**Kick-off: tracked polar rover with a tilting laser scanner**

Our university field group needs a small battery-driven tracked rover that crosses snow and gravel, scans the ground ahead and radios back height maps. We build it for our own experiments, three a year. Students assemble and repair it, so it must come apart with hand tools.

**The scanner is given**
- Size: 9 kg, 264 mm wide, 219 high, 170 deep to its mounting face. The window's lower lip lies at the very front, 35 mm above the base.
- Supply: 24 V, with its own 140 W heater.
- Mounting: four M8 threads, 13 deep, in its back, 220 apart across and 75 in height. Two plugs stand 24 mm out of the back.

**Targets**
- The scanner sweeps from 40 degrees down to 25 up within 6 s. Its angle is known to 0.1 degree, and it stays put if power fails.
- 0.6 m/s on level ground. It makes short climbs of 30 degrees, at lower speed if need be, and holds there without power.
- Ground pressure up to 6 kPa; 30 mm clear under the belly.
- 4 hours of work at -20 °C.
- At most 40 kg, for two people to lift.
- It fits a crate of 700 x 550 x 700 mm inside (length, width, height), antenna on and scanner at any angle.
- Drifting snow and meltwater stay out of the electronics; aim for IP54.
- It stops by a button on the rover and by radio.

**Cost and making**

Parts and outside work should stay under 9,000 euros a rover, scanner excluded. A small sheet-metal and machine shop makes it. There is no money for moulds or casting patterns, and the shop's deburring tumbler takes nothing longer than 300 mm.

**Design reasoning**

## What the slope and the snow ask

I size at the 40 kg limit; my estimate is 32 kg.

- **Climb.** 40 x 9.81 x sin 30° = 196 N, plus about 34 N rolling drag. On two tracks, at 73.5 mm to the track's cords, that is 8.5 N m each.
- **Hold.** Without drag: 7.2 N m a track.
- **Ground pressure.** Two tracks 90 wide bear over 404 mm: 392 N / 72,700 mm² = 5.4 kPa.
- **Energy.** I estimate a mean of 130 W at -20 °C: 520 Wh in 4 hours.
- **Bumps.** I take 3 g on the upper works.

## Choices that set the layout

| Question | Chosen | Rejected, and why |
|---|---|---|
| Track motors | Crosswise in opposite corners of the hull | Both on one line: 2 x (164 + 34.3) = 397 mm of hull, and with tracks 589 mm wide, over the crate's 550 |
| Scanner support | U-shaped cradle between two uprights | Deck alone under the uprights: 3 mm sheet droops about 2 mm at rest under 8 kg, 85 mm outside the hull. A 12 mm beam goes beneath |
| Tilt drive | Stepper, 50:1 worm, 3:1 belt | Worm straight on the shaft: 0.2 x 50 x 0.3 = 3.0 N m at a stand, little above the head's estimated 2.1 N m nose-heaviness |
| Tracks | Bought, endless | Own tracks need a mould, for six a year |
| Battery | In the belly, on a hatch | On the deck it raises the centre of mass on a 30 degree slope |

The hull is 216 wide. Each motor's tail then clears the opposite side's track tensioner by 1.7 mm.

## Driving without loading the gearhead

A 100 W, 50:1 gearmotor with brake and encoder drives each track: 6.8 N m rated, 12 peak. The climb lies between the two, so it is short-term duty. At 95 rpm the rover does 0.73 m/s. The brake holds 0.2 x 50 = 10 N m.

The gearhead's shaft enters the socket of a separate 15 mm axle in two 6002 bearings, so track pull stays out of the gearhead. The track's middle lies 23.5 mm beyond the outer bearing, and the bearings are 32 mm apart. Peak pull on both strands plus half the weight is at most 2 x 163 + 196 = 522 N. The outer bearing sees 522 x 55.5 / 32 = 0.91 kN, against a static rating of 2.85 kN.

Eight seats in the drive wheel take the track's 22 lugs, both at 57.7 mm pitch. The free wheels have a chamfered groove that opens to the spokes and lets snow out. One end wheel a side slides 15 mm to tension the track. An O-ring seals its slot.

## Nodding the scanner over the deck

The uprights' height comes from the scanner's lip, 130 mm ahead of the tilt axis and 82 below it, with a 5 mm edge radius. At the lower rubber stop, 48 degrees down, the lip hangs 149.4 mm below the axis. The axis stands 152 above the deck, which leaves 2.6 mm.

The range is 45 down to 30 up. At 20 degrees a second the full sweep takes 3.75 s. I count on 4.5 N m running and 7 peak; the drive's gearbox bears 5 x 3 = 15 N m at the axis. The worm holds the head without current. A 14-bit encoder on the tilt shaft reads steps of 0.022 degree, so belt and worm play don't enter the measurement. Optical switches act 1 degree past the range, the rubber stops at 3.

The tilt axis lies 5 mm ahead of the beam's front edge, and the head's weight about 21 mm further. Levered about the beam's rear rail, 98 mm behind the front one, the front 12 x 12 rail takes 130 / 98 = 1.33 times the load: 8 kg x 3 g x 1.33 x 85.5 mm / 288 mm³ = 93 MPa, against a yield of about 275.

## Making three a year without moulds

| Pieces | Material | Process and what it asks |
|---|---|---|
| Hull tub and sides | Aluminium 5052-H32, 2 and 4 mm | Laser, fold, weld; tabs locate the sides, and the axles' seats are bored after welding |
| Risers, decks, cradle, covers | 5052-H32, 1.5 to 4 mm | Laser, fold; pressed-in nuts where a spanner can't reach |
| Uprights, nut bars, angles, rails | Aluminium 6061-T6 | Sawn stock, drilled in jigs |
| Deck beam, stop block | 6061-T6 plate | Laser, drilled |
| Hubs, bearing housings, spacers | 6061-T6 | Turned |
| Axles, stub shafts | Stainless 303 | Turned; the wheel axles' journals are ground |
| Wheels | PA6 | Turned from cast rod, milled |
| Rear boxes and lids | PA12 | Laser-sintered with bosses and posts in one piece; paint seals the pores |
| Gaskets, liners | Closed-cell foam | Laser-cut |
| Stop pads, shaft wiper | EPDM | Laser-cut |
| Two circuit boards | FR4 | Etched, populated |

The cost aim decides for folded sheet, stock sections and bought tracks. Decks, beam, hull lid and hatch are too long for the tumbler, so their edges are chamfered on a router. Hull tub, hull sides and risers, 430 mm and longer, don't fit it either; all their free edges get the same 0.3 mm chamfer, cut before folding.

## Power, heat and stopping

A 617 Wh lithium pack lies in 10 mm foam with a 25 W heater mat. The motor driver, relays and branch fuses hang under the hull's lid. The computer and radio sit in the rear boxes, the two boards in a middle box whose hood lifts off.

One stop loop runs through the button and a radio watchdog. When it opens, the tilt stops and the tracks ramp down at 0.6 m/s², 1.2 s from full speed. After 1.5 s a relay cuts the current to motors and brakes, and the brakes' springs close them. The computer keeps running.

Cables leave the hull through six M16 glands. The scanner's cables lie on the deck in loose loops that take up the tilt. Leads unplug at the boards, and the hood's loom has a fold so that the hood can be set aside.

## Building and opening it

1. Weld, bore and coat the hull; fit axles, drive cartridges, wheels and tracks.
2. Close the lid with its electrics; add risers, end plates and the front deck with its uprights.
3. Lower in cradle and scanner with their bearings, then build the tilt drive outward along its shaft and cover it.
4. Mount the rear deck with its boxes, plug in the boards, lower the hood.
5. Fit the battery hatch last, from below.

## Check against the brief

| Target | Verdict |
|---|---|
| Sweep 40 down to 25 up in 6 s | Met: 45 to 30 in 3.75 s |
| Angle to 0.1 degree | To be tested; the encoder's step is 0.022 |
| Scanner stays put without power | To be tested under vibration; at rest the self-locking worm holds it |
| 0.6 m/s | Met: 0.73 on level ground |
| Climb 30 degrees | To be tested for motor heat and grip; peak torque is enough, 12 against 8.5 N m |
| Hold 30 degrees without power | To be tested for grip; the brakes are enough, 10 against 7.2 N m |
| 6 kPa | Met on average: 5.4 even at 40 kg, once the cleats have sunk in. The front, under the scanner, bears more: to be worked out from the weighed centre of mass |
| 30 mm under the belly | Met: 36 under the hatch's screw heads, 32 with the cleats sunk in |
| 4 h at -20 °C | To be tested; 84% of the pack at 130 W |
| 40 kg, for two people to lift | 32 estimated, to be weighed; lifting missed, for want of handles |
| Crate 700 x 550 x 700 | Met: 599 long with the scanner up, 492 wide, 603 high |
| IP54 | To be tested |
| Stop by button and radio | Provided; to be tested |
| Scanner's threads and plugs | Met: the screws enter 10 of 13 mm, and the 24 mm plugs have 36 |
| Scanner's 24 V | Met for its electronics, by a regulator. Its heater hangs on the battery, and at 29.4 V its 140 W become 210: its maker must allow that, or it needs a regulator too |
| Apart with hand tools | Modules are screwed; the bearings, tight on the drive axles and in the free wheels' hubs, need a hand puller, still to be chosen and tried |
| 9,000 euros | Not costed; bought tracks, stock sections and mould-free processes serve it, but parts and outside work have to be priced |

Limits and open risks:
- Standing, the rover tips forward at an estimated 36 degrees, a thin margin over 30. The controller has to refuse slopes over 20 degrees nose-down, 16 short of tipping, a rule still to be added, so that the rover climbs steeper ones forwards and comes down in reverse, without a scan of the way, which the field group has yet to agree to; a tilt test has to confirm the angle before release.
- Loss of power closes the brakes at once, so an inclinometer limits the speed on slopes, down to 0.15 m/s at 30 degrees.
- If both heaters run without pause, the pack lasts about 2.5 hours. If a cold run falls short of 4, the rover needs a larger pack.
- The battery comes out only from below, on a stand.
- The 2.6 mm under the scanner's lip allows no packed snow on the deck there. By estimate the beam's flex takes about 1 mm of it at rest and could take all of it in a 3 g bump, so rough ground is driven with the head level until range and stop end 5 degrees higher, which leaves 5.4 mm and still reaches the brief's 40. Against snow the deck needs a cut-out under the lip.

Missed so far, and to be worked out before release:
- The battery's stand. It must carry 40 kg by the tracks and have a shelf that bears hatch and pack while the screws come out, then sinks until a hand reaches the plug, within the leads' slack.
- Lifting handles. The frame needs a pair at each end, fastened to carry 40 kg, within the crate and clear of the tracks, the switches at both ends and the scanner's swing and view. At the rear, hands must also get past the deck, which reaches 64 mm beyond the end plate.

The model doesn't yet have the battery stand or the lifting handles.

design.py (build123d, millimetres) builds the pieces and their assembly, and ends with product, the parts list, where each made piece names the folder of its shop programs. Its other words: bodies: what moves as one, the first standing still; joins: how the copies of a body hold; joints: a tree, each at 0 in the pose drawn; couples: gears, screws, belts and cables; rolls: how it runs on the floor; cables: drawn only; order: each copy with the way it comes from, and how far; show: about six seconds of the product at work; along: threaded on before the wire is fixed; yearly: how many are made in a year; spec: the ratings, loads, sizes and flows of such a product; drives: what moves each axis; tools: tool points with their payload; tolerances: datums, sizes and fits that matter, by piece. Part 1 of 4:

FILE: design.py
"""Tracked polar rover with a tilting laser scanner. x points to the rear; the left side is -y."""

import math
from functools import cache

from build123d import *


CUT = Mode.SUBTRACT
CLEAR = {3: 3.4, 4: 4.5, 5: 5.5, 6: 6.6, 8: 9, 10: 11}  # clearance holes, ISO 273
COARSE_M4 = 4.8  # ISO 273 coarse, for a long pattern between printed pieces
PITCH = {3: 0.5, 4: 0.7, 5: 0.8, 6: 1, 8: 1.25, 10: 1.5}
CLINCH = {3: (4.2, 6.3, 1.5), 4: (5.4, 7.9, 2), 5: (6.4, 8.7, 2), 6: (8.7, 11, 4)}  # hole, body, height
STANDOFF_D = 4.2  # clinch standoff M3
NUT = {3: (5.5, 2.4), 4: (7, 3.2), 5: (8, 4.7)}  # across flats, height
BEND_R = {1.5: 1.5, 2: 2, 3: 4, 4: 5}  # inside radius by sheet thickness
LEAD_IN = 0.5
EDGE_BREAK = 0.3  # on the cut edges of decks, beam, hull lid and hatch; it is not drawn

# Tracks and wheels. Along an axle, z runs outward from the middle of the track.
WHEEL_D, WHEEL_W, WHEEL_PITCH = 142, 76, 202
TRACK_W, TRACK_T, TRACK_Y = 90, 5, 159
CLEATS, CLEAT_H, CLEAT_W, CLEAT_SWEEP = 21, 4, 10, 34
LUGS, LUG_H, LUG_R, LUG_W, LUG_TAPER = 22, 9, 18.5, 18, 20  # drive lugs inside the track
AXLE_Z = WHEEL_D / 2 + TRACK_T + CLEAT_H
RIM_D, DISC_D, SPOKES_W = 124, 70, 48
SPOKES, SPOKE_T, SPOKE_R, SPOKE_START, SPOKE_FILLET = 5, 5, 92.5, 8, 4.2
GROOVE_W, GROOVE_D, GROOVE_LEAD = 20, 118, 3
SEATS, SEAT_D, SEAT_LAG = 8, 40, 2  # lug seats of the drive wheel, set back by degrees so that none leaves a feather edge on a spoke
POCKET_D, POCKET_R, POCKET_DEPTH = 15, 20, 6
WHEEL_SCREW_R, WHEEL_SCREW_Z, COUNTERBORE_D = 25, 17, 11
LIMITER_D, LIMITER_HEAD_D, LIMITER_HEAD_T = 8, 10, 1  # steel sleeves take the wheel screws' force off the polyamide
HUB_D, HUB_FACE, HUB_FLANGE, RECESS_D, RECESS_DEPTH = 62, 10, 8, 28, 4
HEAD_ROOM_D, HEAD_ROOM, KEY_HOLE_D = 15, 12, 8  # with its plug out, a key reaches the axle's screw through the wheel
WHEEL_TURNS = {"drive": 90 + SEAT_LAG, "end": 100, "middle": 23}

# Axles, bearings and drive cartridges
AXLE_D, BEARING_D, BEARING_W, BEARING_RING = 15, 32, 9, 20.4  # bearing 6002
SPACER_L, SLEEVE_D, SEAL_D, SEAL_W = 23, 20, 28, 7
HUB_SEAT_D, JOURNAL_D = BEARING_D - 0.02, AXLE_D + 0.005  # the middles of N7 and k5, ISO 286: the ring that turns against the load sits tight
SPACER_BAND = 0.02  # plus or minus: inner and outer spacer are equally long, so that clamping the rings doesn't load the balls
AXLE_END = HUB_FACE - 0.5
END_TAP, BOLT_TAP = 16, 20  # thread depths: M6 in the outer end, M10 in the inner
END_WASHER_T = 3
KEY_W, KEY_L, KEY_Z, KEY_FLOOR, KEYWAY_TO = 5, 14, 1, 4.5, 9.8  # DIN 6885 key 5 x 5
MOTOR_SHAFT_D, MOTOR_SHAFT_L, MOTOR_KEY_W, MOTOR_KEYWAY_TO, MOTOR_KEYWAY_L = 12, 18, 4, 7.8, 15
RELIEF_D, RELIEF_AT, RELIEF_TO = 5, 16.5, 4  # the chips of the blind keyway break into this cross hole
MOTOR_D, MOTOR_L, MOTOR_SCREW_R, SOCKET_D, SOCKET_DEPTH = 54, 164, 23, 22, 17.5
MOTOR_PILOT_L, PILOT_ROOM = 1.9, 0.4  # the gearhead seats on the housing, and its pilot stays clear of the bearings' stack
SPIGOT_D, HOUSING_FLANGE_D, HOUSING_FLANGE_T, HOUSING_SCREW_R, NOSE_D = 58, 76, 5, 33.5, 38
PILOT_D, TENSION_TRAVEL, JACK_SPAN, JACK_TAP = 14, 15, 20, 24
IDLER_COLLAR_D, TENSION_COLLAR_D, COLLAR_T, PILOT_L, TENSION_BORE = 36, 50, 6, 3.5, 8.5
SLOT_SEAL_CORD, SLOT_SEAL_GAP, SLOT_SEAL_RIM_D = 2, 1.5, 56  # O-ring 50 x 2 round the collar, squeezed by a quarter; it encloses the slot over the whole travel
JACK_SEAL = (5.7, 10, 1)  # bonded seal M5: bore, outside, thickness
BLOCK_BACK, BLOCK_AHEAD, BLOCK_H, BLOCK_T = 25, 26, 36, 12  # the block covers the slot over its whole travel

# Hull. Heights count from the axles.
HULL_L, HULL_W, HULL_T, TUB_T, HULL_BOTTOM, HULL_TOP = 500, 216, 4, 2, -38, 55
SLOPE, CHIN, HULL_CORNER_R, END_FLANGE_X, FLANGE_W, FLANGE_HOLE_Y = 25, 20, 6, 192, 26, 92
LID_L, LID_T, GASKET_T, GASKET_GAP = 442, 2, 1.5, 1  # a washer at each screw keeps the gap: the foam is squeezed by a third
LIMITER_HOLE = 10.5
TAB_L, TAB_X, TAB_Z = 20, 120, 6  # tabs of the tub locate the sides for welding and are dressed flat
SIDE_SCREW_XS = (-140, -60, 60, 140)
SIDE_SCREWS = [(x, s * FLANGE_HOLE_Y) for s in (-1, 1) for x in SIDE_SCREW_XS]
END_SCREWS = [(s * 203, y) for s in (-1, 1) for y in (-40, 0, 40)]
LID_GLANDS = [(-84, 27 * (k - 2.5)) for k in range(6)]
LID_VENT, LID_CLIP_XS = (178, 18), (20, 90)  # under the decks
ROCKER_Y, ROCKER_HOLE, ROCKER_BEZEL, BOOT_T, BOOT_SEAT = 52, (19.2, 12.9), (21, 15), 1, 0.8
LID_TOP = AXLE_Z + HULL_TOP + GASKET_GAP + LID_T
WALL_Z = HULL_W / 2 - TRACK_Y  # the hull's outer face, along an axle
INNER_BEARING_Z = WALL_Z - BEARING_W
OUTER_BEARING_Z = WALL_Z + SPACER_L
MOTOR_FACE = INNER_BEARING_Z - SPACER_L - PILOT_ROOM - MOTOR_PILOT_L
SLEEVE_Z = OUTER_BEARING_Z + BEARING_W
DRIVE_HUB_Z = -8
IDLER_BEARING_Z = HUB_FACE - 2 * BEARING_W - SPACER_L
IDLER_SEAL_Z = IDLER_BEARING_Z - 2
IDLER_HUB_END = IDLER_SEAL_Z - SEAL_W - 1

# Inside the hull
HATCH_L, HATCH_W, HATCH_T, HATCH_RIM = 384, 208, 2, 21  # the battery and its fuse come off with this belly hatch
HATCH_TOP = AXLE_Z + HULL_BOTTOM - GASKET_GAP
HATCH_SCREWS = [(x, s * (HATCH_W / 2 - 10)) for s in (-1, 1) for x in range(-165, 160, 80)]  # with the hatch turned round, no hole meets its nut
HATCH_SCREWS += [(a * (HATCH_L / 2 - 10), b * y) for a, y in ((-1, 32), (1, 22)) for b in (-1, 1)]
BATTERY, BATTERY_X, BATTERY_FOAM, HEATER_T, POLE_Y, POLE_H = (204, 104, 70), 54, 10, 1.5, 24, 57
PACK_H = BATTERY[2] + HEATER_T
TRAY_T, TRAY_H, STRAP_W, STRAP_L, STRAP_HOLE_Y, STRAP_XS = 1.5, 28, 25, 160, 73, (-10, 114)
TRAY_L, TRAY_W = (size + 2 * (BATTERY_FOAM + TRAY_T) + 1 for size in BATTERY[:2])
STRAP_STUDS = [(x, s * STRAP_HOLE_Y) for x in STRAP_XS for s in (-1, 1)]
TRAY_SCREWS = [(a * 85, b * 35) for a in (-1, 1) for b in (-1, 1)]
BATTERY_Z = HATCH_TOP + TRAY_T + BATTERY_FOAM
STRAP_H = 2 * (TRAY_T + BATTERY_FOAM) + PACK_H - 2.5  # squeezes the top pad by 2.5
# Electric units: x, y and the span of their two holes. Those on the lid hang over the hatch's opening, with their terminals toward it.
LID_UNITS = {"driver": (-144, -43, 66), "chopper": (-107.5, -42, 56), "relay": (-163, 57, 36), "heat": (-163, 14, 30), "branches": (-136, 39, 72), "terminals": (-111, 38, 52)}
RELAY_H, FUSE_WAYS, FUSE_PITCH = 34, ("heaters", "mat", "charge", "tilt", "brakes", "main"), 10
FUSE_YS = [FUSE_PITCH * (k - (len(FUSE_WAYS) - 1) / 2) for k in range(len(FUSE_WAYS))]
HATCH_UNITS = {"fuse": (-92, 35, 44), "socket": (-92, -30, 44)}
HATCH_LIFT, DRAIN, DRAIN_D = 12, (-150, 20), 8  # fuse and connector stand on spacers, clear of any water on its way to the drain
UNITS = LID_UNITS | HATCH_UNITS
LID_STUDS, HATCH_STUDS = ([(x, y + s * span / 2) for x, y, span in units.values() for s in (-1, 1)] for units in (LID_UNITS, HATCH_UNITS))

# Frame and decks
FRAME_X0, FRAME_X1, FRAME_H, FRAME_T, END_T, EAR_H = -212, 218, 64, 2, 3, 80
ANGLE_LEG, ANGLE_T, ANGLE_L, ANGLE_SIDE_HOLE, ANGLE_END_HOLE, ANGLE_SPAN = 50, 6, 48, 42, 30, 32
ANGLE_ZS = [FRAME_H / 2 + s * ANGLE_SPAN / 2 for s in (-1, 1)]
END_PLATE_HOLES = [(s * (HULL_W / 2 - FRAME_T - ANGLE_END_HOLE), z) for s in (-1, 1) for z in ANGLE_ZS]
RISER_HOLES = [(x, z) for x in (FRAME_X0 + ANGLE_SIDE_HOLE, FRAME_X1 - ANGLE_SIDE_HOLE) for z in ANGLE_ZS]
HEATER_SWITCH, FREEWHEEL_SWITCH, CHARGE_SOCKET, ISOLATOR = (38, 30), (38, 66), (-38, 30), (0, 46)  # y and height on the rear plate
ISOLATOR_BODY, ISOLATOR_BUSH_D, ISOLATOR_PIN, ISOLATOR_POLE_Y, ISOLATOR_POLE_L = (19, 51, 47), 12, (0, 12), 14, 14
BEAM_X, BEAM_W, BEAM_T = -102, 110, 12
DECK_X0, DECK_X1, DECK_W, DECK_T = -216, 18, 430, 3
DECK_TOP = LID_TOP + FRAME_H + DECK_T
DECK_SCREW_XS = (-198, 2)
DECK_SCREWS = [(x, s * FLANGE_HOLE_Y) for s in (-1, 1) for x in DECK_SCREW_XS]
DECK_GROMMETS = [(-22, -62), (-22, 62)]
REAR_X, REAR_L, REAR_W, REAR_T, REAR_TOP = 152, 266, 306, 2, 246
SKIRT, SKIRT_REAR, SKIRT_TAPER, APRON, BLUE_T, BLUE_MARGIN = 20, 12, 70, 40, 1, 12
SHEET_SCREW = (263, -14)
RAIL_X, RAIL_L, RAIL_H, RAIL_W, RAIL_T = 123, 196, 50, 40, 3
RAIL_BOLT_XS, RAIL_BOLT_Z, RAIL_SCREW_XS, RAIL_SCREW_Y = (-53, 53), 206, (-83, 83), 132
REAR_SCREWS = [(RAIL_X + x, s * RAIL_SCREW_Y) for s in (-1, 1) for x in RAIL_SCREW_XS]
GROMMET_HOLE, SMALL_GROMMET_HOLE = 22, 10

# Tilt unit. The drive's x and y count from the tilt axis, its z outward from the left upright.
TILT_X, TILT_RANGE, TILT_SHAFT_D = -162, (-45, 30), 12
UPRIGHT_L, UPRIGHT_W, UPRIGHT_H, UPRIGHT_T, UPRIGHT_R, UPRIGHT_Y = 104, 25, 130, 3, 0.5, 193.5
PILLOW_H, PILLOW_L, PILLOW_SPAN, PILLOW_FOOT, PILLOW_COLLAR = 22, 86, 68, 3, 16  # pressed pillow block SBPP201
TILT_Z = DECK_TOP + UPRIGHT_H + PILLOW_H
NUT_BAR = (88, 16, 10)  # inside the uprights, where no spanner fits
DOWEL_D, DOWEL_SEAT_D, DOWEL_L, DOWEL_SPAN, DOWEL_OUT = 4, 4.2, 12, 36, 2.5  # they pin the nut bars, and the lower ones locate the uprights on the deck
DRIVE_Y = UPRIGHT_Y + UPRIGHT_W / 2
UPRIGHT_BOLTS = [(TILT_X + a * PILLOW_SPAN / 2, s * UPRIGHT_Y) for a in (-1, 1) for s in (-1, 1)]
UPRIGHT_DOWELS = [(TILT_X + a * DOWEL_SPAN / 2, s * UPRIGHT_Y) for s in (-1, 1) for a in (-1, 1)]
CRADLE_FRONT, CRADLE_BACK, CRADLE_W, CRADLE_BOTTOM, CRADLE_TOP, CRADLE_T = -20, 80, 284, -85, 65, 4
STUB_FLANGE_D, STUB_FLANGE_T, STUB_NECK_D, STUB_SCREW_R, STUB_PILOT = 38, 6, 16, 14, 3.5
STUB_NECK = UPRIGHT_Y - PILLOW_COLLAR - 0.5 - CRADLE_W / 2
STUB_OUT = DRIVE_Y - CRADLE_W / 2  # from a stub shaft's flange to the drive's zero
SHORT_STUB_L, LONG_STUB_L = STUB_OUT - 5, STUB_OUT + 64
SIDE_X0, SIDE_X1, SIDE_BOTTOM, SIDE_TOP, SIDE_DEPTH, SIDE_T = -55, 69, -148, 55, 70, 1.5
# The drive in the side housing
BELT_PITCH, BELT_TEETH, BELT_W, BELT_Z, BIG_TEETH, SMALL_TEETH = 5, 80, 9, 58, 60, 20  # HTD 5M
BIG_R, SMALL_R = (teeth * BELT_PITCH / math.tau for teeth in (BIG_TEETH, SMALL_TEETH))
BELT_RUN = (BELT_TEETH - (BIG_TEETH + SMALL_TEETH) / 2) * BELT_PITCH
CENTRES = (BELT_RUN + math.sqrt(BELT_RUN**2 - 8 * (BIG_R - SMALL_R) ** 2)) / 4
BELT_LEAN = 12  # the small pulley lies ahead of the tilt axis, so that the motor has room behind it
STEPPER_X, STEPPER_Y = -CENTRES * math.sin(math.radians(BELT_LEAN)), -CENTRES * math.cos(math.radians(BELT_LEAN))
WORM_NOSE, WORM_TAIL, WORM_W, WORM_T, WORM_PILOT_D, WORM_TAP = 20, 38, 40, 36, 14, 8  # the worm gearbox, from its output shaft
WORM_HOLES = [(x, s * 14) for x in (-9, 31) for s in (-1, 1)]
NEMA_SIZE, STEPPER_L, STEPPER_SHAFT_D, STEPPER_SHAFT_L = 42, 40, 10, 22  # NEMA 17
STEPPER_PLUG, STEPPER_PLUG_X, STEPPER_SOCKET_H = (4.5, 8, 13.8), WORM_TAIL + STEPPER_L - 5, 6  # JST PH, 6 ways
DRIVE_T, DRIVE_FLANGE, PILLAR_L, MOTOR_PLATE, MOTOR_SLOT = 2, 20, 40, (84, 82, 3), 6
MOTOR_PLATE_Z = DRIVE_T + PILLAR_L
PILLARS = [(a * 28 - STEPPER_X, b * 31) for a in (-1, 1) for b in (-1, 1)]  # about the output shaft
WIPER_D, WIPER_T, RIVET_NUT_D = 28, 2, 7
WIPER_PRESS = 0.5  # a side: the wiper's bore is stretched over the cam spacer, and greased
WIPE_T, WIPE_W, WIPE_PRESS = 5, 5, 1.3  # foam strips that press edgewise on a cover
SIDE_VENT = (60, -140)
SIDE_SCREW_Z, SIDE_REAR_YS, SIDE_BOTTOM_XS, SWITCH_GROMMET, MOTOR_GROMMET = 13, (-120, 30), (-35, 45), (50, 14), (50, -4)
CAM_Z, CAM_T, CAM_HUB_D, CAM_H, ARM_W, ARM_L, VANE_W, VANE_L, CAM_FILLET = 8, 6, 26, 18, 12, 44, 4, 30, 3.5
TILT_KEY_W, TILT_KEY_L, TILT_KEY_FLOOR, TILT_KEYWAY_TO = 4, 16, 3.5, 7.8  # DIN 6885 key 4 x 4
TILT_KEY_ZS, CAM_SCREW_Z, PULLEY_SCREW_Z = (CAM_Z + CAM_H / 2, 52), 12, 48.5  # keys of the cam and the pulley; set screws
PULLEY_Z, RING_END, CAM_SPACER_D = 41.5, 6, 16  # bearing ring, spacer, cam, encoder hub and pulley stand one on the other
CAM_SPACER_Z, SMALL_PULLEY_Z = RING_END - UPRIGHT_W / 2, MOTOR_PLATE_Z + MOTOR_PLATE[2] + 0.5
ENCODER_D, ENCODER_H, ENCODER_HUB_D, ENCODER_POST, ENCODER_ARM_T, ENCODER_SCREW_Z = 40, 14, 19, 25, 0.5, 33
ENCODER_ARM_L, ENCODER_TURN = 31.5, 15  # turned so that a key passes its post to the cam's set screw
SWITCH_R, SWITCH_SPAN, LIGHT_R = 41, 12, 26
SWITCH_LEAD = math.degrees(math.asin(VANE_W / 2 / LIGHT_R)) + 1  # the vane's edge cuts the light 1 degree past the range
SWITCH_ANGLES = (90 - TILT_RANGE[1] - SWITCH_LEAD, 90, 90 - TILT_RANGE[0] + SWITCH_LEAD)  # upper limit, zero, lower limit
OVERTRAVEL, STOP_RING, STOP_T, STOP_SCREW_ANGLE, EAR_T = 3, (47, 60), 12, 37, 12
STOP_ANGLES = (270 - TILT_RANGE[1] - OVERTRAVEL, 270 - TILT_RANGE[0] + OVERTRAVEL)  # of the arm as it meets the pads
PAD_L, PAD_T, PAD_R, PAD_OFF = 13, 2, 37.5, ARM_W / 2

# Scanner, about the tilt axis
SCAN_SEAM, SCAN_BACK, SCAN_W, SCAN_BOTTOM, SCAN_TOP = 10, 40, 264, -117, 102
MIRROR_X, SCAN_WINDOW_R, SLOT_BOTTOM, SLOT_TOP, LIP_R, LIP_BOTTOM = -58, 52, -50, -14, 72, -82
NOSE_ROWS = [(SLOT_TOP, 74, 68, -120), (4, 81, 76, -127), (95, 73, 65, -122)]  # z, half widths at root and crease, front
SCAN_FRONT, NOSE_CREASE, NOSE_BLEND = -45, -95, 8
SCAN_SCREWS = [(s * 110, z) for s in (-1, 1) for z in (-65, 10)]
SCAN_PLUGS = [(45, 52), (-85, 52)]
PLUG_DEPTH, PLUG_SCREW_SPAN, PLUG_ACCESS_D = 24, 40, 8  # a plug has 12 of room to be drawn off
SCAN_SPACER_D, SCAN_SPACER_L = 16, CRADLE_BACK - CRADLE_T - SCAN_BACK

# Middle box. Its x runs to the right, y up, z to the rear from the front face.
MID_X, MID_Z, MID_W, MID_H, MID_DEPTH, MID_T, FOIL_T = -17.5, 383, 167, 121, 93, 1.5, 0.5
MID_BOTTOM = MID_Z - MID_H / 2
RODS = [(x, s * 66) for x in (32, 64) for s in (-1, 1)]
MID_GROMMETS = [(3, y) for y in (-40, 0, 40)]
METERS = [(27, 19, 78, 56), (-50, 32, 60, 42)]  # x, y, width, height
METER_BODY_D, METER_SCREW_SPAN = 32, 46
PANEL_TOGGLES, TOP_TOGGLE = [(x, -6) for x in (-30, -50, -70)], (18, 33)
MID_FLANGE, MID_SCREW_YS, MID_SCREW_Z, MID_LINER_T, MID_VENT = 20, (-48, -10), 82, 5, (19, 46)
CHASSIS_W, CHASSIS_TOP, CHASSIS_FLOOR = (size - n * (MID_T + GASKET_GAP) for size, n in ((MID_W, 2), (MID_H / 2, 1), (MID_DEPTH, 1)))
HOOD_SEAL_W, HOOD_SEAL_Z = 16, MID_DEPTH - MID_SCREW_Z
BOARD_W, BOARD_H, BOARD_T, BOARD_POST, BOARD_XS, BOARD_Y = 74, 98, 1.6, 8, (-39, 39), 5
BOARD_HOLE_D, VOLTS = 3.2, 25.2
BOARD_HOLES = [(a * (BOARD_W / 2 - 4.5), b * (BOARD_H / 2 - 4.5)) for a in (-1, 1) for b in (-1, 1)]
POWER_PLUGS = {"in": (-19, -39), "panel": (-12, 38), "scanner": (19, -39), "computer": (5.5, -40), "radio": (-6, -40), "tilt": (16, 40)}
TILT_PLUGS = {"in": (20, 42), "stepper": (29, 12), "sensors": (18, -28), "base": (19, -40), "computer": (2, -41), "motor supply": (21, -13), "remote": (-16, -41)}

# Rear boxes, each from the middle of its lower front edge
BOX_T, LINER_T, INSERT_D, INSERT_L, BOSS_D = 3, 10, 5, 8, 11
LAND, LAND_T, LID_BOSS, LID_BOSS_H, LID_STOP_D, VENT_D = 7, 5, 15, 14, 7.5, 5  # the gasket's land; a stop round each screw keeps the gap
LOW_X, LOW_L, LOW_W, LOW_H, LOW_R, LOW_LID = 114, 129, 230, 160, 8, 8
FOOT_D, FOOT_H = 15, 8
LOW_Z = REAR_TOP + FOOT_H
FEET = [(x, s * 95) for x in (16, 98) for s in (-1, 1)]
LOW_LID_SCREWS = [(a * (LOW_W / 2 - 9), LOW_H / 2 + b * (LOW_H / 2 - 9)) for a in (-1, 0, 1) for b in (-1, 0, 1) if a or b]
LOW_LINER_X, LOW_LINER_L, LOW_VENT = 63, 102, (97, 146)
PANEL_Y, PANEL_Z, PANEL_W, PANEL_H, PANEL_T = -31, 66, 146, 96, 1.5
PANEL_SCREWS = [(a * (PANEL_W / 2 - 6), b * (PANEL_H / 2 - 6)) for a in (-1, 0, 1) for b in (-1, 1)]
PANEL_GROMMETS = [(x, -20) for x in (-41, 11)]
COMPUTER_SCREWS, COMPUTER_POST = [(a * 69, LOW_H / 2 + b * 47) for a in (-1, 1) for b in (-1, 1)], 14  # 3.5 inch board
UP_X, UP_L, UP_W, UP_H, UP_R, UP_LID = 125, 132, 176, 72, 6, 5
UP_Z = LOW_Z + LOW_H
EARS, EAR_W = [(x, s * 96) for x in (13, 103) for s in (-1, 1)], 14
UP_LID_SCREWS = [(UP_L / 2 + a * (UP_L / 2 - 8.5), b * (UP_W / 2 - 8.5)) for a in (-1, 0, 1) for b in (-1, 0, 1) if a or b]
STOP_BUTTON, RESET_BUTTON = (40, 44), (0, 44)  # y and z on the upper box's rear wall
RADIO_SCREWS, RADIO_POST = [(UP_L / 2 + a * 36, b * 42) for a in (-1, 1) for b in (-1, 1)], 16
SERVICE, SERVICE_SPAN, SERVICE_CUT, JACK_POST_H = (44, 36), 25, (20.5, 11.4), 5  # x and z of the D-sub 9 socket; IEC 60807 size E
SERVICE_POSTS = [(s * SERVICE_SPAN / 2, 0) for s in (-1, 1)]
UP_GLANDS, ANTENNA, ANTENNA_OUT, ANTENNA_TOP = [(29, 47), (53, 47)], (96, 36), 15, 603
CLIPS = [(72, 70), (50, 92)]  # x and z on the lower box's right side
LEAD_CLIP, DECK_CLIP, CLIP_EYE = (16, 18), (6, -160), 4.85  # the thin lead's clips: x and z on the lower box's left side, x and y on the front deck
TAP_PILOT = 2.2  # for self-tapping screws 2.9 in plastic


# ---------------------------------------------------------------- features


def polar(radius, *angles):
    return [(radius * math.cos(math.radians(a)), radius * math.sin(math.radians(a))) for a in angles]


def shifted(points, x=0, y=0):
    return [(a + x, b + y) for a, b in points]


def block(x0, x1, y0, y1, z0, z1, mode=Mode.ADD):
    with Locations(((x0 + x1) / 2, (y0 + y1) / 2, (z0 + z1) / 2)):
        Box(abs(x1 - x0), abs(y1 - y0), abs(z1 - z0), mode=mode)


def bosses(points, d, start, end, plane=Plane.XY, mode=Mode.ADD):
    """Cylinders at points of a plane, from start to end along its normal."""
    with Locations(*[plane.location * Pos(x, y, (start + end) / 2) for x, y in points]):
        Cylinder(d / 2, abs(end - start), mode=mode)


def holes(points, d, start=-500, end=500, plane=Plane.XY):
    bosses(points, d, start, end, plane, CUT)


def prism(sketch, start, end, plane=Plane.XY, mode=Mode.ADD):
    """A sketch extruded from start to end along the plane's normal."""
    return extrude(plane.offset(start) * sketch, end - start, dir=plane.z_dir, mode=mode)


def outline(points, r=0):
    with BuildSketch(mode=Mode.PRIVATE) as sketch:
        Polygon(*points, align=None)
        if r:
            fillet(sketch.vertices(), r)
    return sketch.sketch


def rectangle(w, h, r=0, x=0, y=0):
    return outline([(x - w / 2, y - h / 2), (x + w / 2, y - h / 2), (x + w / 2, y + h / 2), (x - w / 2, y + h / 2)], r)


def hexagon(across):
    return outline(polar(across / math.sqrt(3), *range(0, 360, 60)))


def slots(points, length, width, angle=0):
    with BuildSketch(mode=Mode.PRIVATE) as sketch:
        with Locations(*points):
            SlotOverall(length, width, rotation=angle)
    return sketch.sketch


def turned(profile, mode=Mode.ADD):
    """A half section of (diameter, z) points revolved about z."""
    revolve(Plane.XZ * outline([(d / 2, z) for d, z in profile]), Axis.Z, mode=mode)


def steps(rows, inside=False, lead_in=LEAD_IN):
    """The (diameter, z) line of a stepped shaft or bore from rows of (diameter, from, to), chamfered at every free edge."""
    way, line = -1 if inside else 1, []
    for k, (d, z0, z1) in enumerate(rows):
        free = [not 0 <= n < len(rows) or way * (d - rows[n][0]) > 3 * lead_in for n in (k - 1, k + 1)]
        line += [(d - 2 * way * lead_in, z0), (d, z0 + lead_in)] if free[0] else [(d, z0)]
        line += [(d, z1 - lead_in), (d - 2 * way * lead_in, z1)] if free[1] else [(d, z1)]
    return line


def shaft(outer, bore=None):
    """A turned body from the lines of its outside and of its bore."""
    turned(outer + (bore[::-1] if bore else [(0, outer[-1][1]), (0, outer[0][1])]))


def strip(points, t, r):
    """The section of bent sheet, t thick, to the left of a line of points, with inside radius r."""
    corners = [Vector(*p) for p in points]
    ways = [(b - a).normalized() for a, b in zip(corners, corners[1:])]
    lefts = [Vector(-way.Y, way.X) for way in ways]
    edges = [Edge.make_line(corners[k], corners[k] + lefts[k] * t) for k in (0, -1)]
    for off in (0, t):
        last = corners[0] + lefts[0] * off
        for k, corner in enumerate(corners[1:-1]):
            turn = math.atan2(ways[k].cross(ways[k + 1]).Z, ways[k].dot(ways[k + 1]))
            back = (r + t if turn > 0 else r) * math.tan(abs(turn) / 2)
            start, end = corner - ways[k] * back + lefts[k] * off, corner + ways[k + 1] * back + lefts[k + 1] * off
            edges += [Edge.make_line(last, start), Edge.make_tangent_arc(start, ways[k], end)]
            last = end
        edges.append(Edge.make_line(last, corners[-1] + lefts[-1] * off))
    return Face(Wire(edges))


def folded(points, t, start, end, plane, r=None):
    prism(strip(points, t, r or BEND_R[t]), start, end, plane)


def tray(length, width, t, depths, r=None):
    """Sheet on z = 0 with walls folded up at -x, +x, -y and +y (0: none), relieved at the corners. The y walls lap the x walls."""
    r = r or BEND_R[t]
    bend, relief, seam = r + t, max(t / 2, 1), 0.2
    halves = (-length / 2, length / 2, -width / 2, width / 2)
    flat = [h - math.copysign(bend + relief, h) * bool(d) for h, d in zip(halves, depths)]
    block(*flat, 0, t)
    for k, (edge, depth) in enumerate(zip(halves, depths)):
        if not depth:
            continue
        line = [(flat[k] - math.copysign(1, edge), 0), (edge, 0), (edge, depth)][:: 1 if edge > 0 else -1]
        inner = edge - math.copysign(t, edge)
        if k < 2:
            folded(line, t, -flat[3], -flat[2], Plane.XZ, r)
            block(edge, inner, *(h - math.copysign(t + seam, h) * bool(d) for h, d in zip(halves[2:], depths[2:])), bend, depth)
        else:
            folded(line, t, flat[0], flat[1], Plane.YZ, r)
            block(halves[0], halves[1], edge, inner, bend, depth)


def belt_place(s, r0, r1, centres):
    """The place s along a loop round r0 at the origin and r1 at x = centres, anticlockwise from x = -r0. Its x points outward."""
    lean = math.asin((r0 - r1) / centres)
    span, wrap0, wrap1 = centres * math.cos(lean), math.pi / 2 + lean, math.pi / 2 - lean
    half = r0 * wrap0 + span + r1 * wrap1
    s %= 2 * half
    side, s = (1, s) if s <= half else (-1, 2 * half - s)
    if s <= r0 * wrap0 + span:
        angle, run = math.pi + min(s / r0, wrap0), max(s - r0 * wrap0, 0)
        x, y = r0 * math.cos(angle) - run * math.sin(angle), r0 * math.sin(angle) + run * math.cos(angle)
    else:
        angle = math.tau - (half - s) / r1
        x, y = centres + r1 * math.cos(angle), r1 * math.sin(angle)
    return Location((x, side * y, 0), (0, 0, side * math.degrees(angle)))


def belt_face(r0, r1, centres):
    """The area inside a loop round r0 at the origin and r1 at x = centres."""
    lean = math.asin((r0 - r1) / centres)
    a, b = ([(x + r * math.sin(lean), s * r * math.cos(lean)) for s in (1, -1)] for x, r in ((0, r0), (centres, r1)))
    ends = [Edge.make_three_point_arc(a[0], (-r0, 0), a[1]), Edge.make_three_point_arc(b[1], (centres + r1, 0), b[0])]
    return Face(Wire([ends[0], Edge.make_line(a[1], b[1]), ends[1], Edge.make_line(b[0], a[0])]))


# ---------------------------------------------------------------- tracks and wheels


def make_track():
    """A bought endless robot track: two polyester plies in natural rubber, chevron cleats outside, tapered drive lugs inside."""
    inner, cords, span = WHEEL_D / 2, WHEEL_D / 2 + TRACK_T / 2, 2 * WHEEL_PITCH
    length = 2 * span + math.tau * cords
    along = lambda s: Pos(-WHEEL_PITCH, 0) * belt_place(s, cords, cords, span)
    loop = lambda r: slots([(0, 0)], span + 2 * r, 2 * r)
    edge = TRACK_W / 2 + 1
    chevron = outline([(u + way * CLEAT_W / 2, v) for way in (1, -1) for u, v in [(-CLEAT_SWEEP / 2, -edge), (CLEAT_SWEEP / 2, 0), (-CLEAT_SWEEP / 2, edge)][::way]])
    flank = [(x, LUG_W / 2 + (x + TRACK_T / 2) * math.tan(math.radians(LUG_TAPER))) for x in (-LUG_H - TRACK_T, -0.5)]
    with BuildPart() as lug:
        bosses([(LUG_R - LUG_H - TRACK_T / 2, 0)], 2 * LUG_R, -LUG_W, LUG_W)
        prism(outline([(x, -w) for x, w in flank] + flank[::-1]), -LUG_R, LUG_R, Plane.XZ, Mode.INTERSECT)
    with BuildPart() as track:
        for k in range(CLEATS):
            prism(chevron, -6, 10, Plane(along((k + 0.25) * length / CLEATS) * Plane.YZ.location))
        prism(loop(AXLE_Z), -TRACK_W / 2, TRACK_W / 2, mode=Mode.INTERSECT)
        prism(loop(inner + TRACK_T), -TRACK_W / 2, TRACK_W / 2)
        prism(loop(inner), -edge, edge, mode=CUT)
        with Locations(*[along(k * length / LUGS) for k in range(LUGS)]):
            add(lug.part)
    return track.part


WHEEL_OUTSIDE = steps([(WHEEL_D, -WHEEL_W / 2, WHEEL_W / 2)], lead_in=1)
WHEEL_BORE = steps([(RIM_D, -WHEEL_W / 2, -SPOKES_W / 2), (HUB_D, -SPOKES_W / 2, HUB_FACE)], inside=True)[:-2] + [(HUB_D, HUB_FACE), (RECESS_D, HUB_FACE)]
WHEEL_DISH = [(RIM_D, SPOKES_W / 2), (RIM_D, WHEEL_W / 2 - LEAD_IN), (RIM_D + 2 * LEAD_IN, WHEEL_W / 2)]
WHEEL_POCKETS, WHEEL_SCREWS = polar(POCKET_R, 0, 120, 240), polar(WHEEL_SCREW_R, 60, 180, 300)


@cache
def wheel_opening():
    """The opening between two spiral spokes, each an arc that leaves the hub disc at a tangent."""
    first, second = polar(DISC_D / 2 - SPOKE_R, SPOKE_START, SPOKE_START + 360 / SPOKES)
    with BuildSketch() as opening:
        Circle(RIM_D / 2)
        with Locations(second):
            Circle(SPOKE_R - SPOKE_T, mode=Mode.INTERSECT)
        with Locations(first):
            Circle(SPOKE_R, mode=CUT)
        fillet(opening.vertices(), SPOKE_FILLET)
    return opening.sketch


@cache
def wheel_body():
    with BuildPart() as wheel:
        recess = HUB_FACE + RECESS_DEPTH
        shaft(WHEEL_OUTSIDE, WHEEL_BORE + [(RECESS_D, recess), (KEY_HOLE_D, recess), (KEY_HOLE_D, SPOKES_W / 2)] + WHEEL_DISH)
        holes([(0, 0)], HEAD_ROOM_D, recess, HUB_FACE + HEAD_ROOM)
        for k in range(SPOKES):
            prism(Rot(0, 0, k * 360 / SPOKES) * wheel_opening(), -SPOKES_W / 2, SPOKES_W / 2, mode=CUT)
        holes(WHEEL_POCKETS, POCKET_D, SPOKES_W / 2 - POCKET_DEPTH)
        holes(WHEEL_SCREWS, LIMITER_D)
        holes(WHEEL_SCREWS, COUNTERBORE_D, WHEEL_SCREW_Z)
    return wheel.part


def make_idler_wheel():
    """The track's lugs are led into the chamfered groove, which is open to the spokes and sheds snow."""
    body = wheel_body()
    with BuildPart() as wheel:
        add(body)
        side = [(GROOVE_D, GROOVE_W / 2), (WHEEL_D - 2 * GROOVE_LEAD, GROOVE_W / 2), (WHEEL_D + 2, GROOVE_W / 2 + GROOVE_LEAD + 1)]
        turned([(d, -z) for d, z in side] + side[::-1], CUT)
    return wheel.part


SEAT_ANGLES = [k * 360 / SEATS - SEAT_LAG for k in range(SEATS)]


def make_drive_wheel():
    """The bars between the seats push the track's lugs."""
    body = wheel_body()
    with BuildPart() as wheel:
        add(body)
        holes(polar((GROOVE_D + SEAT_D) / 2, *SEAT_ANGLES), SEAT_D, -GROOVE_W / 2, GROOVE_W / 2)
    return wheel.part


HUB_PILOT = (HUB_D - 0.1, HUB_FACE - HUB_FLANGE, HUB_FACE)
IDLER_HUB_OUTSIDE = steps([(40, IDLER_HUB_END, HUB_PILOT[1]), HUB_PILOT])
IDLER_HUB_BORE = steps([(SEAL_D, IDLER_HUB_END, IDLER_SEAL_Z), (SEAL_D - 2, IDLER_SEAL_Z, IDLER_BEARING_Z), (HUB_SEAT_D, IDLER_BEARING_Z, HUB_FACE)], inside=True)
DRIVE_HUB_OUTSIDE = steps([(32, DRIVE_HUB_Z, HUB_PILOT[1]), HUB_PILOT])
DRIVE_HUB_BORE = steps([(AXLE_D + 0.03, DRIVE_HUB_Z, HUB_FACE)], inside=True)


def make_idler_hub():
    with BuildPart() as hub:
        shaft(IDLER_HUB_OUTSIDE, IDLER_HUB_BORE)
        holes(WHEEL_SCREWS, 5)
    return hub.part


def make_drive_hub():
    with BuildPart() as hub:
        shaft(DRIVE_HUB_OUTSIDE, DRIVE_HUB_BORE)
        block(0, KEYWAY_TO, -KEY_W / 2, KEY_W / 2, DRIVE_HUB_Z, HUB_FACE, CUT)
        holes(WHEEL_SCREWS, 5)
    return hub.part


NOSE_END = DRIVE_HUB_Z - 1.5
SEAL_Z = SLEEVE_Z + 1
HOUSING_OUTSIDE = steps([(SPIGOT_D - 0.1, MOTOR_FACE, WALL_Z), (HOUSING_FLANGE_D, WALL_Z, WALL_Z + HOUSING_FLANGE_T), (NOSE_D, WALL_Z + HOUSING_FLANGE_T, NOSE_END)])
HOUSING_BORE = steps([(BEARING_D, MOTOR_FACE, SLEEVE_Z), (SEAL_D, SLEEVE_Z, SEAL_Z + SEAL_W), (SLEEVE_D + 2, SEAL_Z + SEAL_W, NOSE_END)], inside=True)
MOTOR_SCREWS, HOUSING_SCREWS = polar(MOTOR_SCREW_R, 0, 90, 180, 270), polar(HOUSING_SCREW_R, 45, 135, 225, 315)


def make_bearing_housing():
    """One bore takes the seal, both bearings and the gearhead's pilot."""
    with BuildPart() as housing:
        shaft(HOUSING_OUTSIDE, HOUSING_BORE)
        holes(MOTOR_SCREWS + HOUSING_SCREWS, CLEAR[4])
    return housing.part


SOCKET_Z = MOTOR_FACE + 3
SOCKET_BORE = [(MOTOR_SHAFT_D + 2 * LEAD_IN, SOCKET_Z), (MOTOR_SHAFT_D, SOCKET_Z + LEAD_IN), (MOTOR_SHAFT_D, SOCKET_Z + SOCKET_DEPTH)]
DRIVE_AXLE_OUTSIDE = steps([(SOCKET_D, SOCKET_Z, INNER_BEARING_Z), (JOURNAL_D, INNER_BEARING_Z, AXLE_END)])
COLLAR_Z = WALL_Z + COLLAR_T
IDLER_COLLAR = [(IDLER_COLLAR_D, WALL_Z, COLLAR_Z)]
TENSION_COLLAR = [(TENSION_COLLAR_D, WALL_Z, WALL_Z + SLOT_SEAL_GAP), (SLOT_SEAL_RIM_D, WALL_Z + SLOT_SEAL_GAP, COLLAR_Z)]
IDLER_AXLE_OUTSIDE, TENSION_AXLE_OUTSIDE = (steps([(PILOT_D, WALL_Z - PILOT_L, WALL_Z), *collar, (SLEEVE_D, COLLAR_Z, IDLER_BEARING_Z), (AXLE_D, IDLER_BEARING_Z, AXLE_END)])
                                            for collar in (IDLER_COLLAR, TENSION_COLLAR))


def tapped(d, mouth, depth):
    """A blind thread on the z axis with the tap drill's hole beyond it; depth is signed."""
    way, core = math.copysign(1, depth), round(d - PITCH[d], 1)
    floor = mouth + depth + way * 3 * PITCH[d]
    turned([(0, mouth), (d, mouth), (d, mouth + depth), (core, mouth + depth), (core, floor), (0, floor + way * 0.3 * core)], CUT)


def make_drive_axle():
    with BuildPart() as axle:
        shaft(DRIVE_AXLE_OUTSIDE)
        turned([(0, SOCKET_Z), *SOCKET_BORE, (0, SOCKET_Z + SOCKET_DEPTH)], CUT)
        block(0, MOTOR_KEYWAY_TO, -MOTOR_KEY_W / 2, MOTOR_KEY_W / 2, SOCKET_Z, SOCKET_Z + MOTOR_KEYWAY_L, CUT)
        holes([(0, SOCKET_Z + RELIEF_AT)], RELIEF_D, RELIEF_TO, SOCKET_D, Plane.YZ)
        with Locations(Plane((RELIEF_TO, 0, SOCKET_Z + RELIEF_AT), z_dir=(-1, 0, 0))):
            Cone(RELIEF_D / 2, 0, 0.3 * RELIEF_D, align=(Align.CENTER, Align.CENTER, Align.MIN), mode=CUT)
        prism(slots([(0, KEY_Z)], KEY_L, KEY_W, 90), KEY_FLOOR, AXLE_D, Plane.YZ, CUT)
        tapped(6, AXLE_END, -END_TAP)
    return axle.part


def make_idler_axle():
    with BuildPart() as axle:
        shaft(IDLER_AXLE_OUTSIDE)
        tapped(6, AXLE_END, -END_TAP)
        tapped(10, IDLER_AXLE_OUTSIDE[0][1], BOLT_TAP)
    return axle.part


def make_tension_axle():
    """Hollow: an M8 screw clamps bearings, axle, hull wall and tension block with 12 kN, and the wide collar stays seated to 85 N m.
    To set the track the screw is eased to snug from outside, so that the collar slides flat on the wall; its rim presses a greased O-ring on round the slot."""
    with BuildPart() as axle:
        shaft(TENSION_AXLE_OUTSIDE)
        holes([(0, 0)], TENSION_BORE)
    return axle.part


def make_tension_washer():
    with BuildPart() as washer:
        bosses([(0, 0)], SLEEVE_D, 0, END_WASHER_T)
        holes([(0, 0)], TENSION_BORE)
    return washer.part


def make_end_washer():
    with BuildPart() as washer:
        bosses([(0, 0)], SLEEVE_D, 0, END_WASHER_T)
        holes([(0, 0)], CLEAR[6])
    return washer.part


def tube_lines(outside, bore, length):
    return steps([(outside, 0, length)], lead_in=0.3), steps([(bore, 0, length)], inside=True, lead_in=0.3)


INNER_SPACER = tube_lines(SLEEVE_D, AXLE_D + 0.2, SPACER_L)
OUTER_SPACER = tube_lines(BEARING_D - 0.2, 28, SPACER_L)
SEAL_SLEEVE = tube_lines(SLEEVE_D, AXLE_D + 0.05, DRIVE_HUB_Z - SLEEVE_Z)
SCAN_SPACER = tube_lines(SCAN_SPACER_D, 8.5, SCAN_SPACER_L)
CAM_SPACER = tube_lines(CAM_SPACER_D, TILT_SHAFT_D + 0.1, CAM_Z - CAM_SPACER_Z)


def make_inner_spacer():
    with BuildPart() as spacer:
        shaft(*INNER_SPACER)
    return spacer.part


def make_outer_spacer():
    with BuildPart() as spacer:
        shaft(*OUTER_SPACER)
    return spacer.part


def make_seal_sleeve():
    with BuildPart() as sleeve:
        shaft(*SEAL_SLEEVE)
    return sleeve.part


JACK_HOLES = [(s * JACK_SPAN / 2, BLOCK_T / 2) for s in (-1, 1)]


def make_tension_block():
    """Two jack screws pull it toward the end of the hull (+x); the axle's screw then clamps it."""
    with BuildPart() as slider:
        block(-BLOCK_BACK, BLOCK_AHEAD, -BLOCK_H / 2, BLOCK_H / 2, 0, BLOCK_T)
        holes([(0, 0)], 8)
        holes(JACK_HOLES, 5, BLOCK_AHEAD - JACK_TAP, BLOCK_AHEAD, Plane.YZ)
        holes(JACK_HOLES, 4.2, BLOCK_AHEAD - JACK_TAP - 3, BLOCK_AHEAD, Plane.YZ)
    return slider.part


# ---------------------------------------------------------------- hull

HULL_END = [(HULL_L / 2 - CHIN, HULL_BOTTOM), (HULL_L / 2, HULL_BOTTOM + CHIN), (HULL_L / 2, HULL_TOP - SLOPE), (HULL_L / 2 - SLOPE, HULL_TOP)]
HULL_LINE = [(-x, z) for x, z in HULL_END[::-1]] + HULL_END
ROCKER_PLANE = Plane((SLOPE / 2 - HULL_L / 2, ROCKER_Y, HULL_TOP - SLOPE / 2), (0, 1, 0), (-1, 0, 1))
JACK_Y = HULL_W / 2 - HULL_T - BLOCK_T / 2


def hatch_opening():
    return rectangle(HATCH_L - 2 * HATCH_RIM, HATCH_W - 2 * HATCH_RIM, 8)


def hull_tabs(length):
    """The tabs' sections in the floor and the end walls, seen from the side."""
    return [tab for s in (-1, 1) for tab in (rectangle(length, TUB_T, 0, s * TAB_X, HULL_BOTTOM + TUB_T / 2), rectangle(TUB_T, length, 0, s * (HULL_L - TUB_T) / 2, TAB_Z))]


def make_hull_tub():
    """Floor, both ends and the end flanges in one fold."""
    with BuildPart() as tub:
        folded([(-END_FLANGE_X, HULL_TOP), *HULL_LINE, (END_FLANGE_X, HULL_TOP)], TUB_T, HULL_T - HULL_W / 2, HULL_W / 2 - HULL_T, Plane.XZ, HULL_CORNER_R - TUB_T)
        for tab in hull_tabs(TAB_L):
            prism(tab, -HULL_W / 2, HULL_W / 2, Plane.XZ)
        holes(END_SCREWS, CLINCH[5][0], HULL_TOP - TUB_T)
        prism(hatch_opening(), HULL_BOTTOM, HULL_BOTTOM + TUB_T, mode=CUT)
        holes(HATCH_SCREWS, CLINCH[5][0], end=0)
        for s in (-1, 1):
            holes([(s * JACK_Y, y) for y, _ in JACK_HOLES], CLEAR[5], 0, s * HULL_L, Plane.YZ)
        prism(rectangle(*ROCKER_HOLE), -TUB_T, 0, ROCKER_PLANE, CUT)
    return tub.part


def make_hull_side():
    """Seen from outside: the drive's seat at +x, the tension slot at -x. The flange's two relief slots are welded shut and dressed flat; drawn open"""
    bend, relief = BEND_R[HULL_T] + HULL_T, HULL_T
    with BuildPart() as side:
        prism(outline(HULL_LINE, HULL_CORNER_R), -HULL_T, 0)
        for notch in hull_tabs(TAB_L + 0.4):
            prism(notch, -HULL_T, 0, mode=CUT)
        block(-END_FLANGE_X, END_FLANGE_X, HULL_TOP - bend - relief, HULL_TOP, -HULL_T, 0, CUT)
        folded([(HULL_TOP, -FLANGE_W), (HULL_TOP, 0), (0, 0)], HULL_T, relief - END_FLANGE_X, END_FLANGE_X - relief, Plane.YZ)
        holes([(x, FLANGE_HOLE_Y - HULL_W / 2) for x in SIDE_SCREW_XS], CLINCH[5][0], plane=Plane.XZ)
        holes([(WHEEL_PITCH, 0)], SPIGOT_D)
        holes(shifted(HOUSING_SCREWS, WHEEL_PITCH), 4)
        holes([(0, 0)], PILOT_D + 0.2)
        prism(slots([(-WHEEL_PITCH, 0)], PILOT_D + 0.3 + TENSION_TRAVEL, PILOT_D + 0.3), -HULL_T, 0, mode=CUT)
    return side.part


def make_hull_lid():
    with BuildPart() as lid:
        prism(rectangle(LID_L, HULL_W, 3), 0, LID_T)
        holes(SIDE_SCREWS + END_SCREWS, CLEAR[5])
        holes(LID_GLANDS, 16.3)
        holes(LID_STUDS, 3)
        holes([LID_VENT], VENT_D)
    return lid.part


def make_lid_gasket():
    with BuildPart() as gasket:
        prism(rectangle(LID_L, HULL_W - 8, 3), 0, GASKET_T)
        prism(rectangle(2 * END_FLANGE_X, HULL_W - 2 * FLANGE_W, 3), 0, GASKET_T, mode=CUT)
        holes(SIDE_SCREWS + END_SCREWS, LIMITER_HOLE)
    return gasket.part


def make_hatch():
    """Its clinch studs leave no open hole; a one-way valve drains it"""
    with BuildPart() as hatch:
        prism(rectangle(HATCH_L, HATCH_W, 10), 0, HATCH_T)
        holes(HATCH_SCREWS, CLEAR[5])
        holes(STRAP_STUDS, 4)
        holes([DRAIN], DRAIN_D)
        holes(HATCH_STUDS + shifted(TRAY_SCREWS, BATTERY_X), 3)
    return hatch.part


def make_hatch_gasket():
    with BuildPart() as gasket:
        prism(rectangle(HATCH_L, HATCH_W, 10), 0, GASKET_T)
        prism(hatch_opening(), 0, GASKET_T, mode=CUT)
        holes(HATCH_SCREWS, LIMITER_HOLE)
    return gasket.part


def make_battery_tray():
    with BuildPart() as pan:
        tray(TRAY_L, TRAY_W, TRAY_T, [TRAY_H] * 4)
        holes(TRAY_SCREWS, CLEAR[3])
    return pan.part

def make_battery_strap():
    leg = TRAY_W / 2 + 0.3
    half = [(leg, STRAP_H - TRAY_T), (leg, 0), (STRAP_L / 2, 0)]
    with BuildPart() as strap:
        folded([(-y, z) for y, z in half[::-1]] + half, TRAY_T, -STRAP_W / 2, STRAP_W / 2, Plane.YZ)
        holes([(0, s * STRAP_HOLE_Y) for s in (-1, 1)], CLEAR[4])
    return strap.part


def make_battery_pad():
    with BuildPart() as pad:
        prism(rectangle(TRAY_L - 4 * TRAY_T, TRAY_W - 4 * TRAY_T, 3), 0, BATTERY_FOAM)
        holes(TRAY_SCREWS, 9)
    return pad.part


def make_battery_side_foam():
    with BuildPart() as foam:
        prism(rectangle(BATTERY[0] + 2 * BATTERY_FOAM, PACK_H, 1), 0, BATTERY_FOAM)
    return foam.part


def make_battery_end_foam():
    """Pierced for the battery's poles and notched for the heater's lead."""
    with BuildPart() as foam:
        prism(rectangle(BATTERY[1], PACK_H, 1), 0, BATTERY_FOAM)
        holes([(s * POLE_Y, POLE_H - PACK_H / 2) for s in (-1, 1)], 10.5)
        prism(rectangle(6, 8, 1, 0, PACK_H / 2), 0, BATTERY_FOAM, mode=CUT)
    return foam.part


# ---------------------------------------------------------------- frame and decks

RAIL_BOLTS = [(RAIL_X + x, RAIL_BOLT_Z - LID_TOP) for x in RAIL_BOLT_XS]


@cache
def make_left_riser():
    """A channel, notched for the deck beam, with an ear for the deck rail. Its +y points inward."""
    notch, ear = FRAME_H - BEAM_T, RAIL_X - RAIL_L / 2
    with BuildPart() as riser:
        folded([(0, notch), (0, 0), (FLANGE_W, 0)], FRAME_T, FRAME_X0, FRAME_X1, Plane.YZ)
        for x0, x1 in ((FRAME_X0, BEAM_X - BEAM_W / 2 - 0.5), (BEAM_X + BEAM_W / 2 + 0.5, DECK_X1)):
            folded([(FLANGE_W, FRAME_H), (0, FRAME_H), (0, notch)], FRAME_T, x0, x1, Plane.YZ)
        block(ear, FRAME_X1, 0, FRAME_T, notch, EAR_H)
        holes([(x, HULL_W / 2 - FLANGE_HOLE_Y) for x in SIDE_SCREW_XS], CLEAR[5], end=FRAME_T)
        holes([(x, HULL_W / 2 - FLANGE_HOLE_Y) for x in DECK_SCREW_XS], CLINCH[5][0], FRAME_H - FRAME_T)
        holes(RISER_HOLES, CLEAR[5], plane=Plane.XZ)
        holes(RAIL_BOLTS, CLINCH[6][0], plane=Plane.XZ)
    return riser.part


def make_right_riser():
    left = make_left_riser()
    with BuildPart() as riser:
        add(left)
        mirror(about=Plane.XZ, mode=Mode.REPLACE)
    return riser.part


ANGLE_HOLES = [[(along, s * ANGLE_SPAN / 2) for s in (-1, 1)] for along in (ANGLE_SIDE_HOLE, ANGLE_END_HOLE)]


def angle_section(w, h, t):
    return outline([(0, 0), (w, 0), (w, t), (t, t), (t, h), (0, h)])


def make_corner_angle():
    with BuildPart() as angle:
        prism(angle_section(ANGLE_LEG, ANGLE_LEG, ANGLE_T), -ANGLE_L / 2, ANGLE_L / 2)
        holes(ANGLE_HOLES[0], 5, plane=Plane.XZ)
        holes(ANGLE_HOLES[1], 5, plane=Plane.YZ)
    return angle.part


def make_front_plate():
    with BuildPart() as plate:
        prism(rectangle(HULL_W, FRAME_H, 1, 0, FRAME_H / 2), 0, END_T)
        holes(END_PLATE_HOLES, CLEAR[5])
    return plate.part


def make_rear_plate():
    height = REAR_TOP - REAR_T - 1 - LID_TOP
    with BuildPart() as plate:
        prism(rectangle(HULL_W, height, 1, 0, height / 2), 0, END_T)
        holes(END_PLATE_HOLES, CLEAR[5])
        holes([HEATER_SWITCH, FREEWHEEL_SWITCH, CHARGE_SOCKET], 16.3)
        holes([ISOLATOR], ISOLATOR_BUSH_D + 0.3)
        holes(shifted([ISOLATOR_PIN], *ISOLATOR), CLEAR[3])
    return plate.part


def make_deck_beam():
    with BuildPart() as beam:
        prism(rectangle(BEAM_W, DECK_W, 2), 0, BEAM_T)
        for y, length in ((0, 192), (-148, 66), (148, 66)):  # lightening windows
            prism(rectangle(BEAM_W - 24, length, 12, 0, y), 0, BEAM_T, mode=CUT)
        holes(shifted(UPRIGHT_BOLTS[2:], -BEAM_X), CLEAR[8])
    return beam.part


def make_front_deck():
    with BuildPart() as deck:
        prism(rectangle(DECK_X1 - DECK_X0, DECK_W, 2, (DECK_X0 + DECK_X1) / 2), 0, DECK_T)
        holes(DECK_SCREWS, CLEAR[5])
        holes(UPRIGHT_BOLTS, CLEAR[8])
        holes(UPRIGHT_DOWELS, DOWEL_SEAT_D)
        holes(DECK_GROMMETS, GROMMET_HOLE)
    return deck.part


def make_deck_rail():
    """Stock angle; the deck lies on its y leg, and its z leg hangs beside the riser."""
    with BuildPart() as rail:
        prism(angle_section(RAIL_W, RAIL_H, RAIL_T), -RAIL_L / 2, RAIL_L / 2, Plane.YZ)
        holes([(x, REAR_TOP - REAR_T - RAIL_BOLT_Z) for x in RAIL_BOLT_XS], CLEAR[6], plane=Plane.XZ)
        holes([(x, RAIL_SCREW_Y - HULL_W / 2) for x in RAIL_SCREW_XS], CLINCH[4][0])
    return rail.part


def make_rear_deck():
    """A shallow pan that is fitted upside down; its front wall closes the step to the front deck."""
    end = REAR_L / 2
    with BuildPart() as deck:
        tray(REAR_L, REAR_W, REAR_T, (APRON, SKIRT_REAR, SKIRT, SKIRT))
        for s in (-1, 1):
            block(-end, REAR_T - end, s * HULL_W / 2, s * REAR_W, SKIRT, APRON, CUT)
        prism(outline([(end - SKIRT_TAPER, SKIRT), (end, SKIRT_REAR), (end, SKIRT)]), -REAR_W, REAR_W, Plane.XZ, CUT)
        holes(shifted(REAR_SCREWS + [(SHEET_SCREW[0], -SHEET_SCREW[1])], -REAR_X) + shifted(FEET, LOW_X - REAR_X), CLEAR[4])
        holes(shifted(RODS, -REAR_X), CLEAR[5])
    return deck.part


def make_blue_sheet():
    with BuildPart() as sheet:
        prism(rectangle(REAR_L - BLUE_MARGIN - 4, REAR_W - 2 * BLUE_MARGIN, 1, 2 - BLUE_MARGIN / 2), 0, BLUE_T)
        holes(shifted(REAR_SCREWS + RODS, -REAR_X), 12)
        holes(shifted([SHEET_SCREW], -REAR_X), CLEAR[4])
        holes(shifted(FEET, LOW_X - REAR_X), FOOT_D + 2)
    return sheet.part


# ---------------------------------------------------------------- tilt unit

STOP_SCREWS = polar(sum(STOP_RING) / 2, 270 - STOP_SCREW_ANGLE, 270 + STOP_SCREW_ANGLE)
ENCODER_SCREWS = polar(ENCODER_ARM_L, ENCODER_TURN, ENCODER_TURN + 180)
UPRIGHT_HOLES = [(s * PILLOW_SPAN / 2, 0) for s in (-1, 1)]
DOWEL_HOLES = [(s * DOWEL_SPAN / 2, 0) for s in (-1, 1)]
DRIVE_SCREWS = shifted(PILLARS, STEPPER_X, STEPPER_Y) + STOP_SCREWS
DRIVE_HOLES = shifted(DRIVE_SCREWS, 0, UPRIGHT_H / 2 + PILLOW_H)  # from the middle of the upright


@cache
def make_right_upright():
    """A length of box section that lies along x, open at both ends."""
    with BuildPart() as upright:
        prism(rectangle(UPRIGHT_W, UPRIGHT_H, UPRIGHT_R), -UPRIGHT_L / 2, UPRIGHT_L / 2, Plane.YZ)
        prism(rectangle(UPRIGHT_W - 2 * UPRIGHT_T, UPRIGHT_H - 2 * UPRIGHT_T), -UPRIGHT_L, UPRIGHT_L, Plane.YZ, CUT)
        holes(UPRIGHT_HOLES, CLEAR[8])
        holes(DOWEL_HOLES, DOWEL_D)
    return upright.part


def make_left_upright():
    plain = make_right_upright()
    with BuildPart() as upright:
        add(plain)
        holes(DRIVE_HOLES, RIVET_NUT_D, 0, UPRIGHT_W, Plane.XZ)
    return upright.part


def make_nut_bar():
    """It is screwed into its upright while the dowel holes are drilled and reamed through both, and stays with that upright."""
    with BuildPart() as bar:
        prism(rectangle(*NUT_BAR[:2]), 0, NUT_BAR[2])
        holes(UPRIGHT_HOLES, 8)
        holes(DOWEL_HOLES, DOWEL_D)
    return bar.part


STUB_SCREWS = polar(STUB_SCREW_R, 45, 135, 225, 315)
SINK_D = 9  # for ISO 10642 M4


def make_cradle():
    half = CRADLE_W / 2
    with BuildPart() as cradle:
        folded([(CRADLE_FRONT, -half), (CRADLE_BACK, -half), (CRADLE_BACK, half), (CRADLE_FRONT, half)], CRADLE_T, CRADLE_BOTTOM, CRADLE_TOP, Plane.XY)
        fillet(cradle.edges().filter_by(Axis.Y).group_by(Axis.X)[0], 2)
        holes([(0, 0)], TILT_SHAFT_D, plane=Plane.XZ)
        holes(SCAN_SCREWS, CLEAR[8], plane=Plane.YZ)
        holes([(y + s * PLUG_SCREW_SPAN / 2, z) for y, z in SCAN_PLUGS for s in (-1, 1)], PLUG_ACCESS_D, plane=Plane.YZ)  # a driver reaches the plugs' screws
        for s in (-1, 1):
            with Locations(Plane((0, s * (half - CRADLE_T), 0), (1, 0, 0), (0, -s, 0))), Locations(*STUB_SCREWS):
                CounterSinkHole(CLEAR[4] / 2, SINK_D / 2, CRADLE_T + 2, 90)
    return cradle.part


def stub_outside(length):
    return steps([(TILT_SHAFT_D - 0.03, -STUB_PILOT, 0), (STUB_FLANGE_D, 0, STUB_FLANGE_T), (STUB_NECK_D, STUB_FLANGE_T, STUB_NECK), (TILT_SHAFT_D - 0.02, STUB_NECK, length)])


CENTRE_HOLE_D = 4
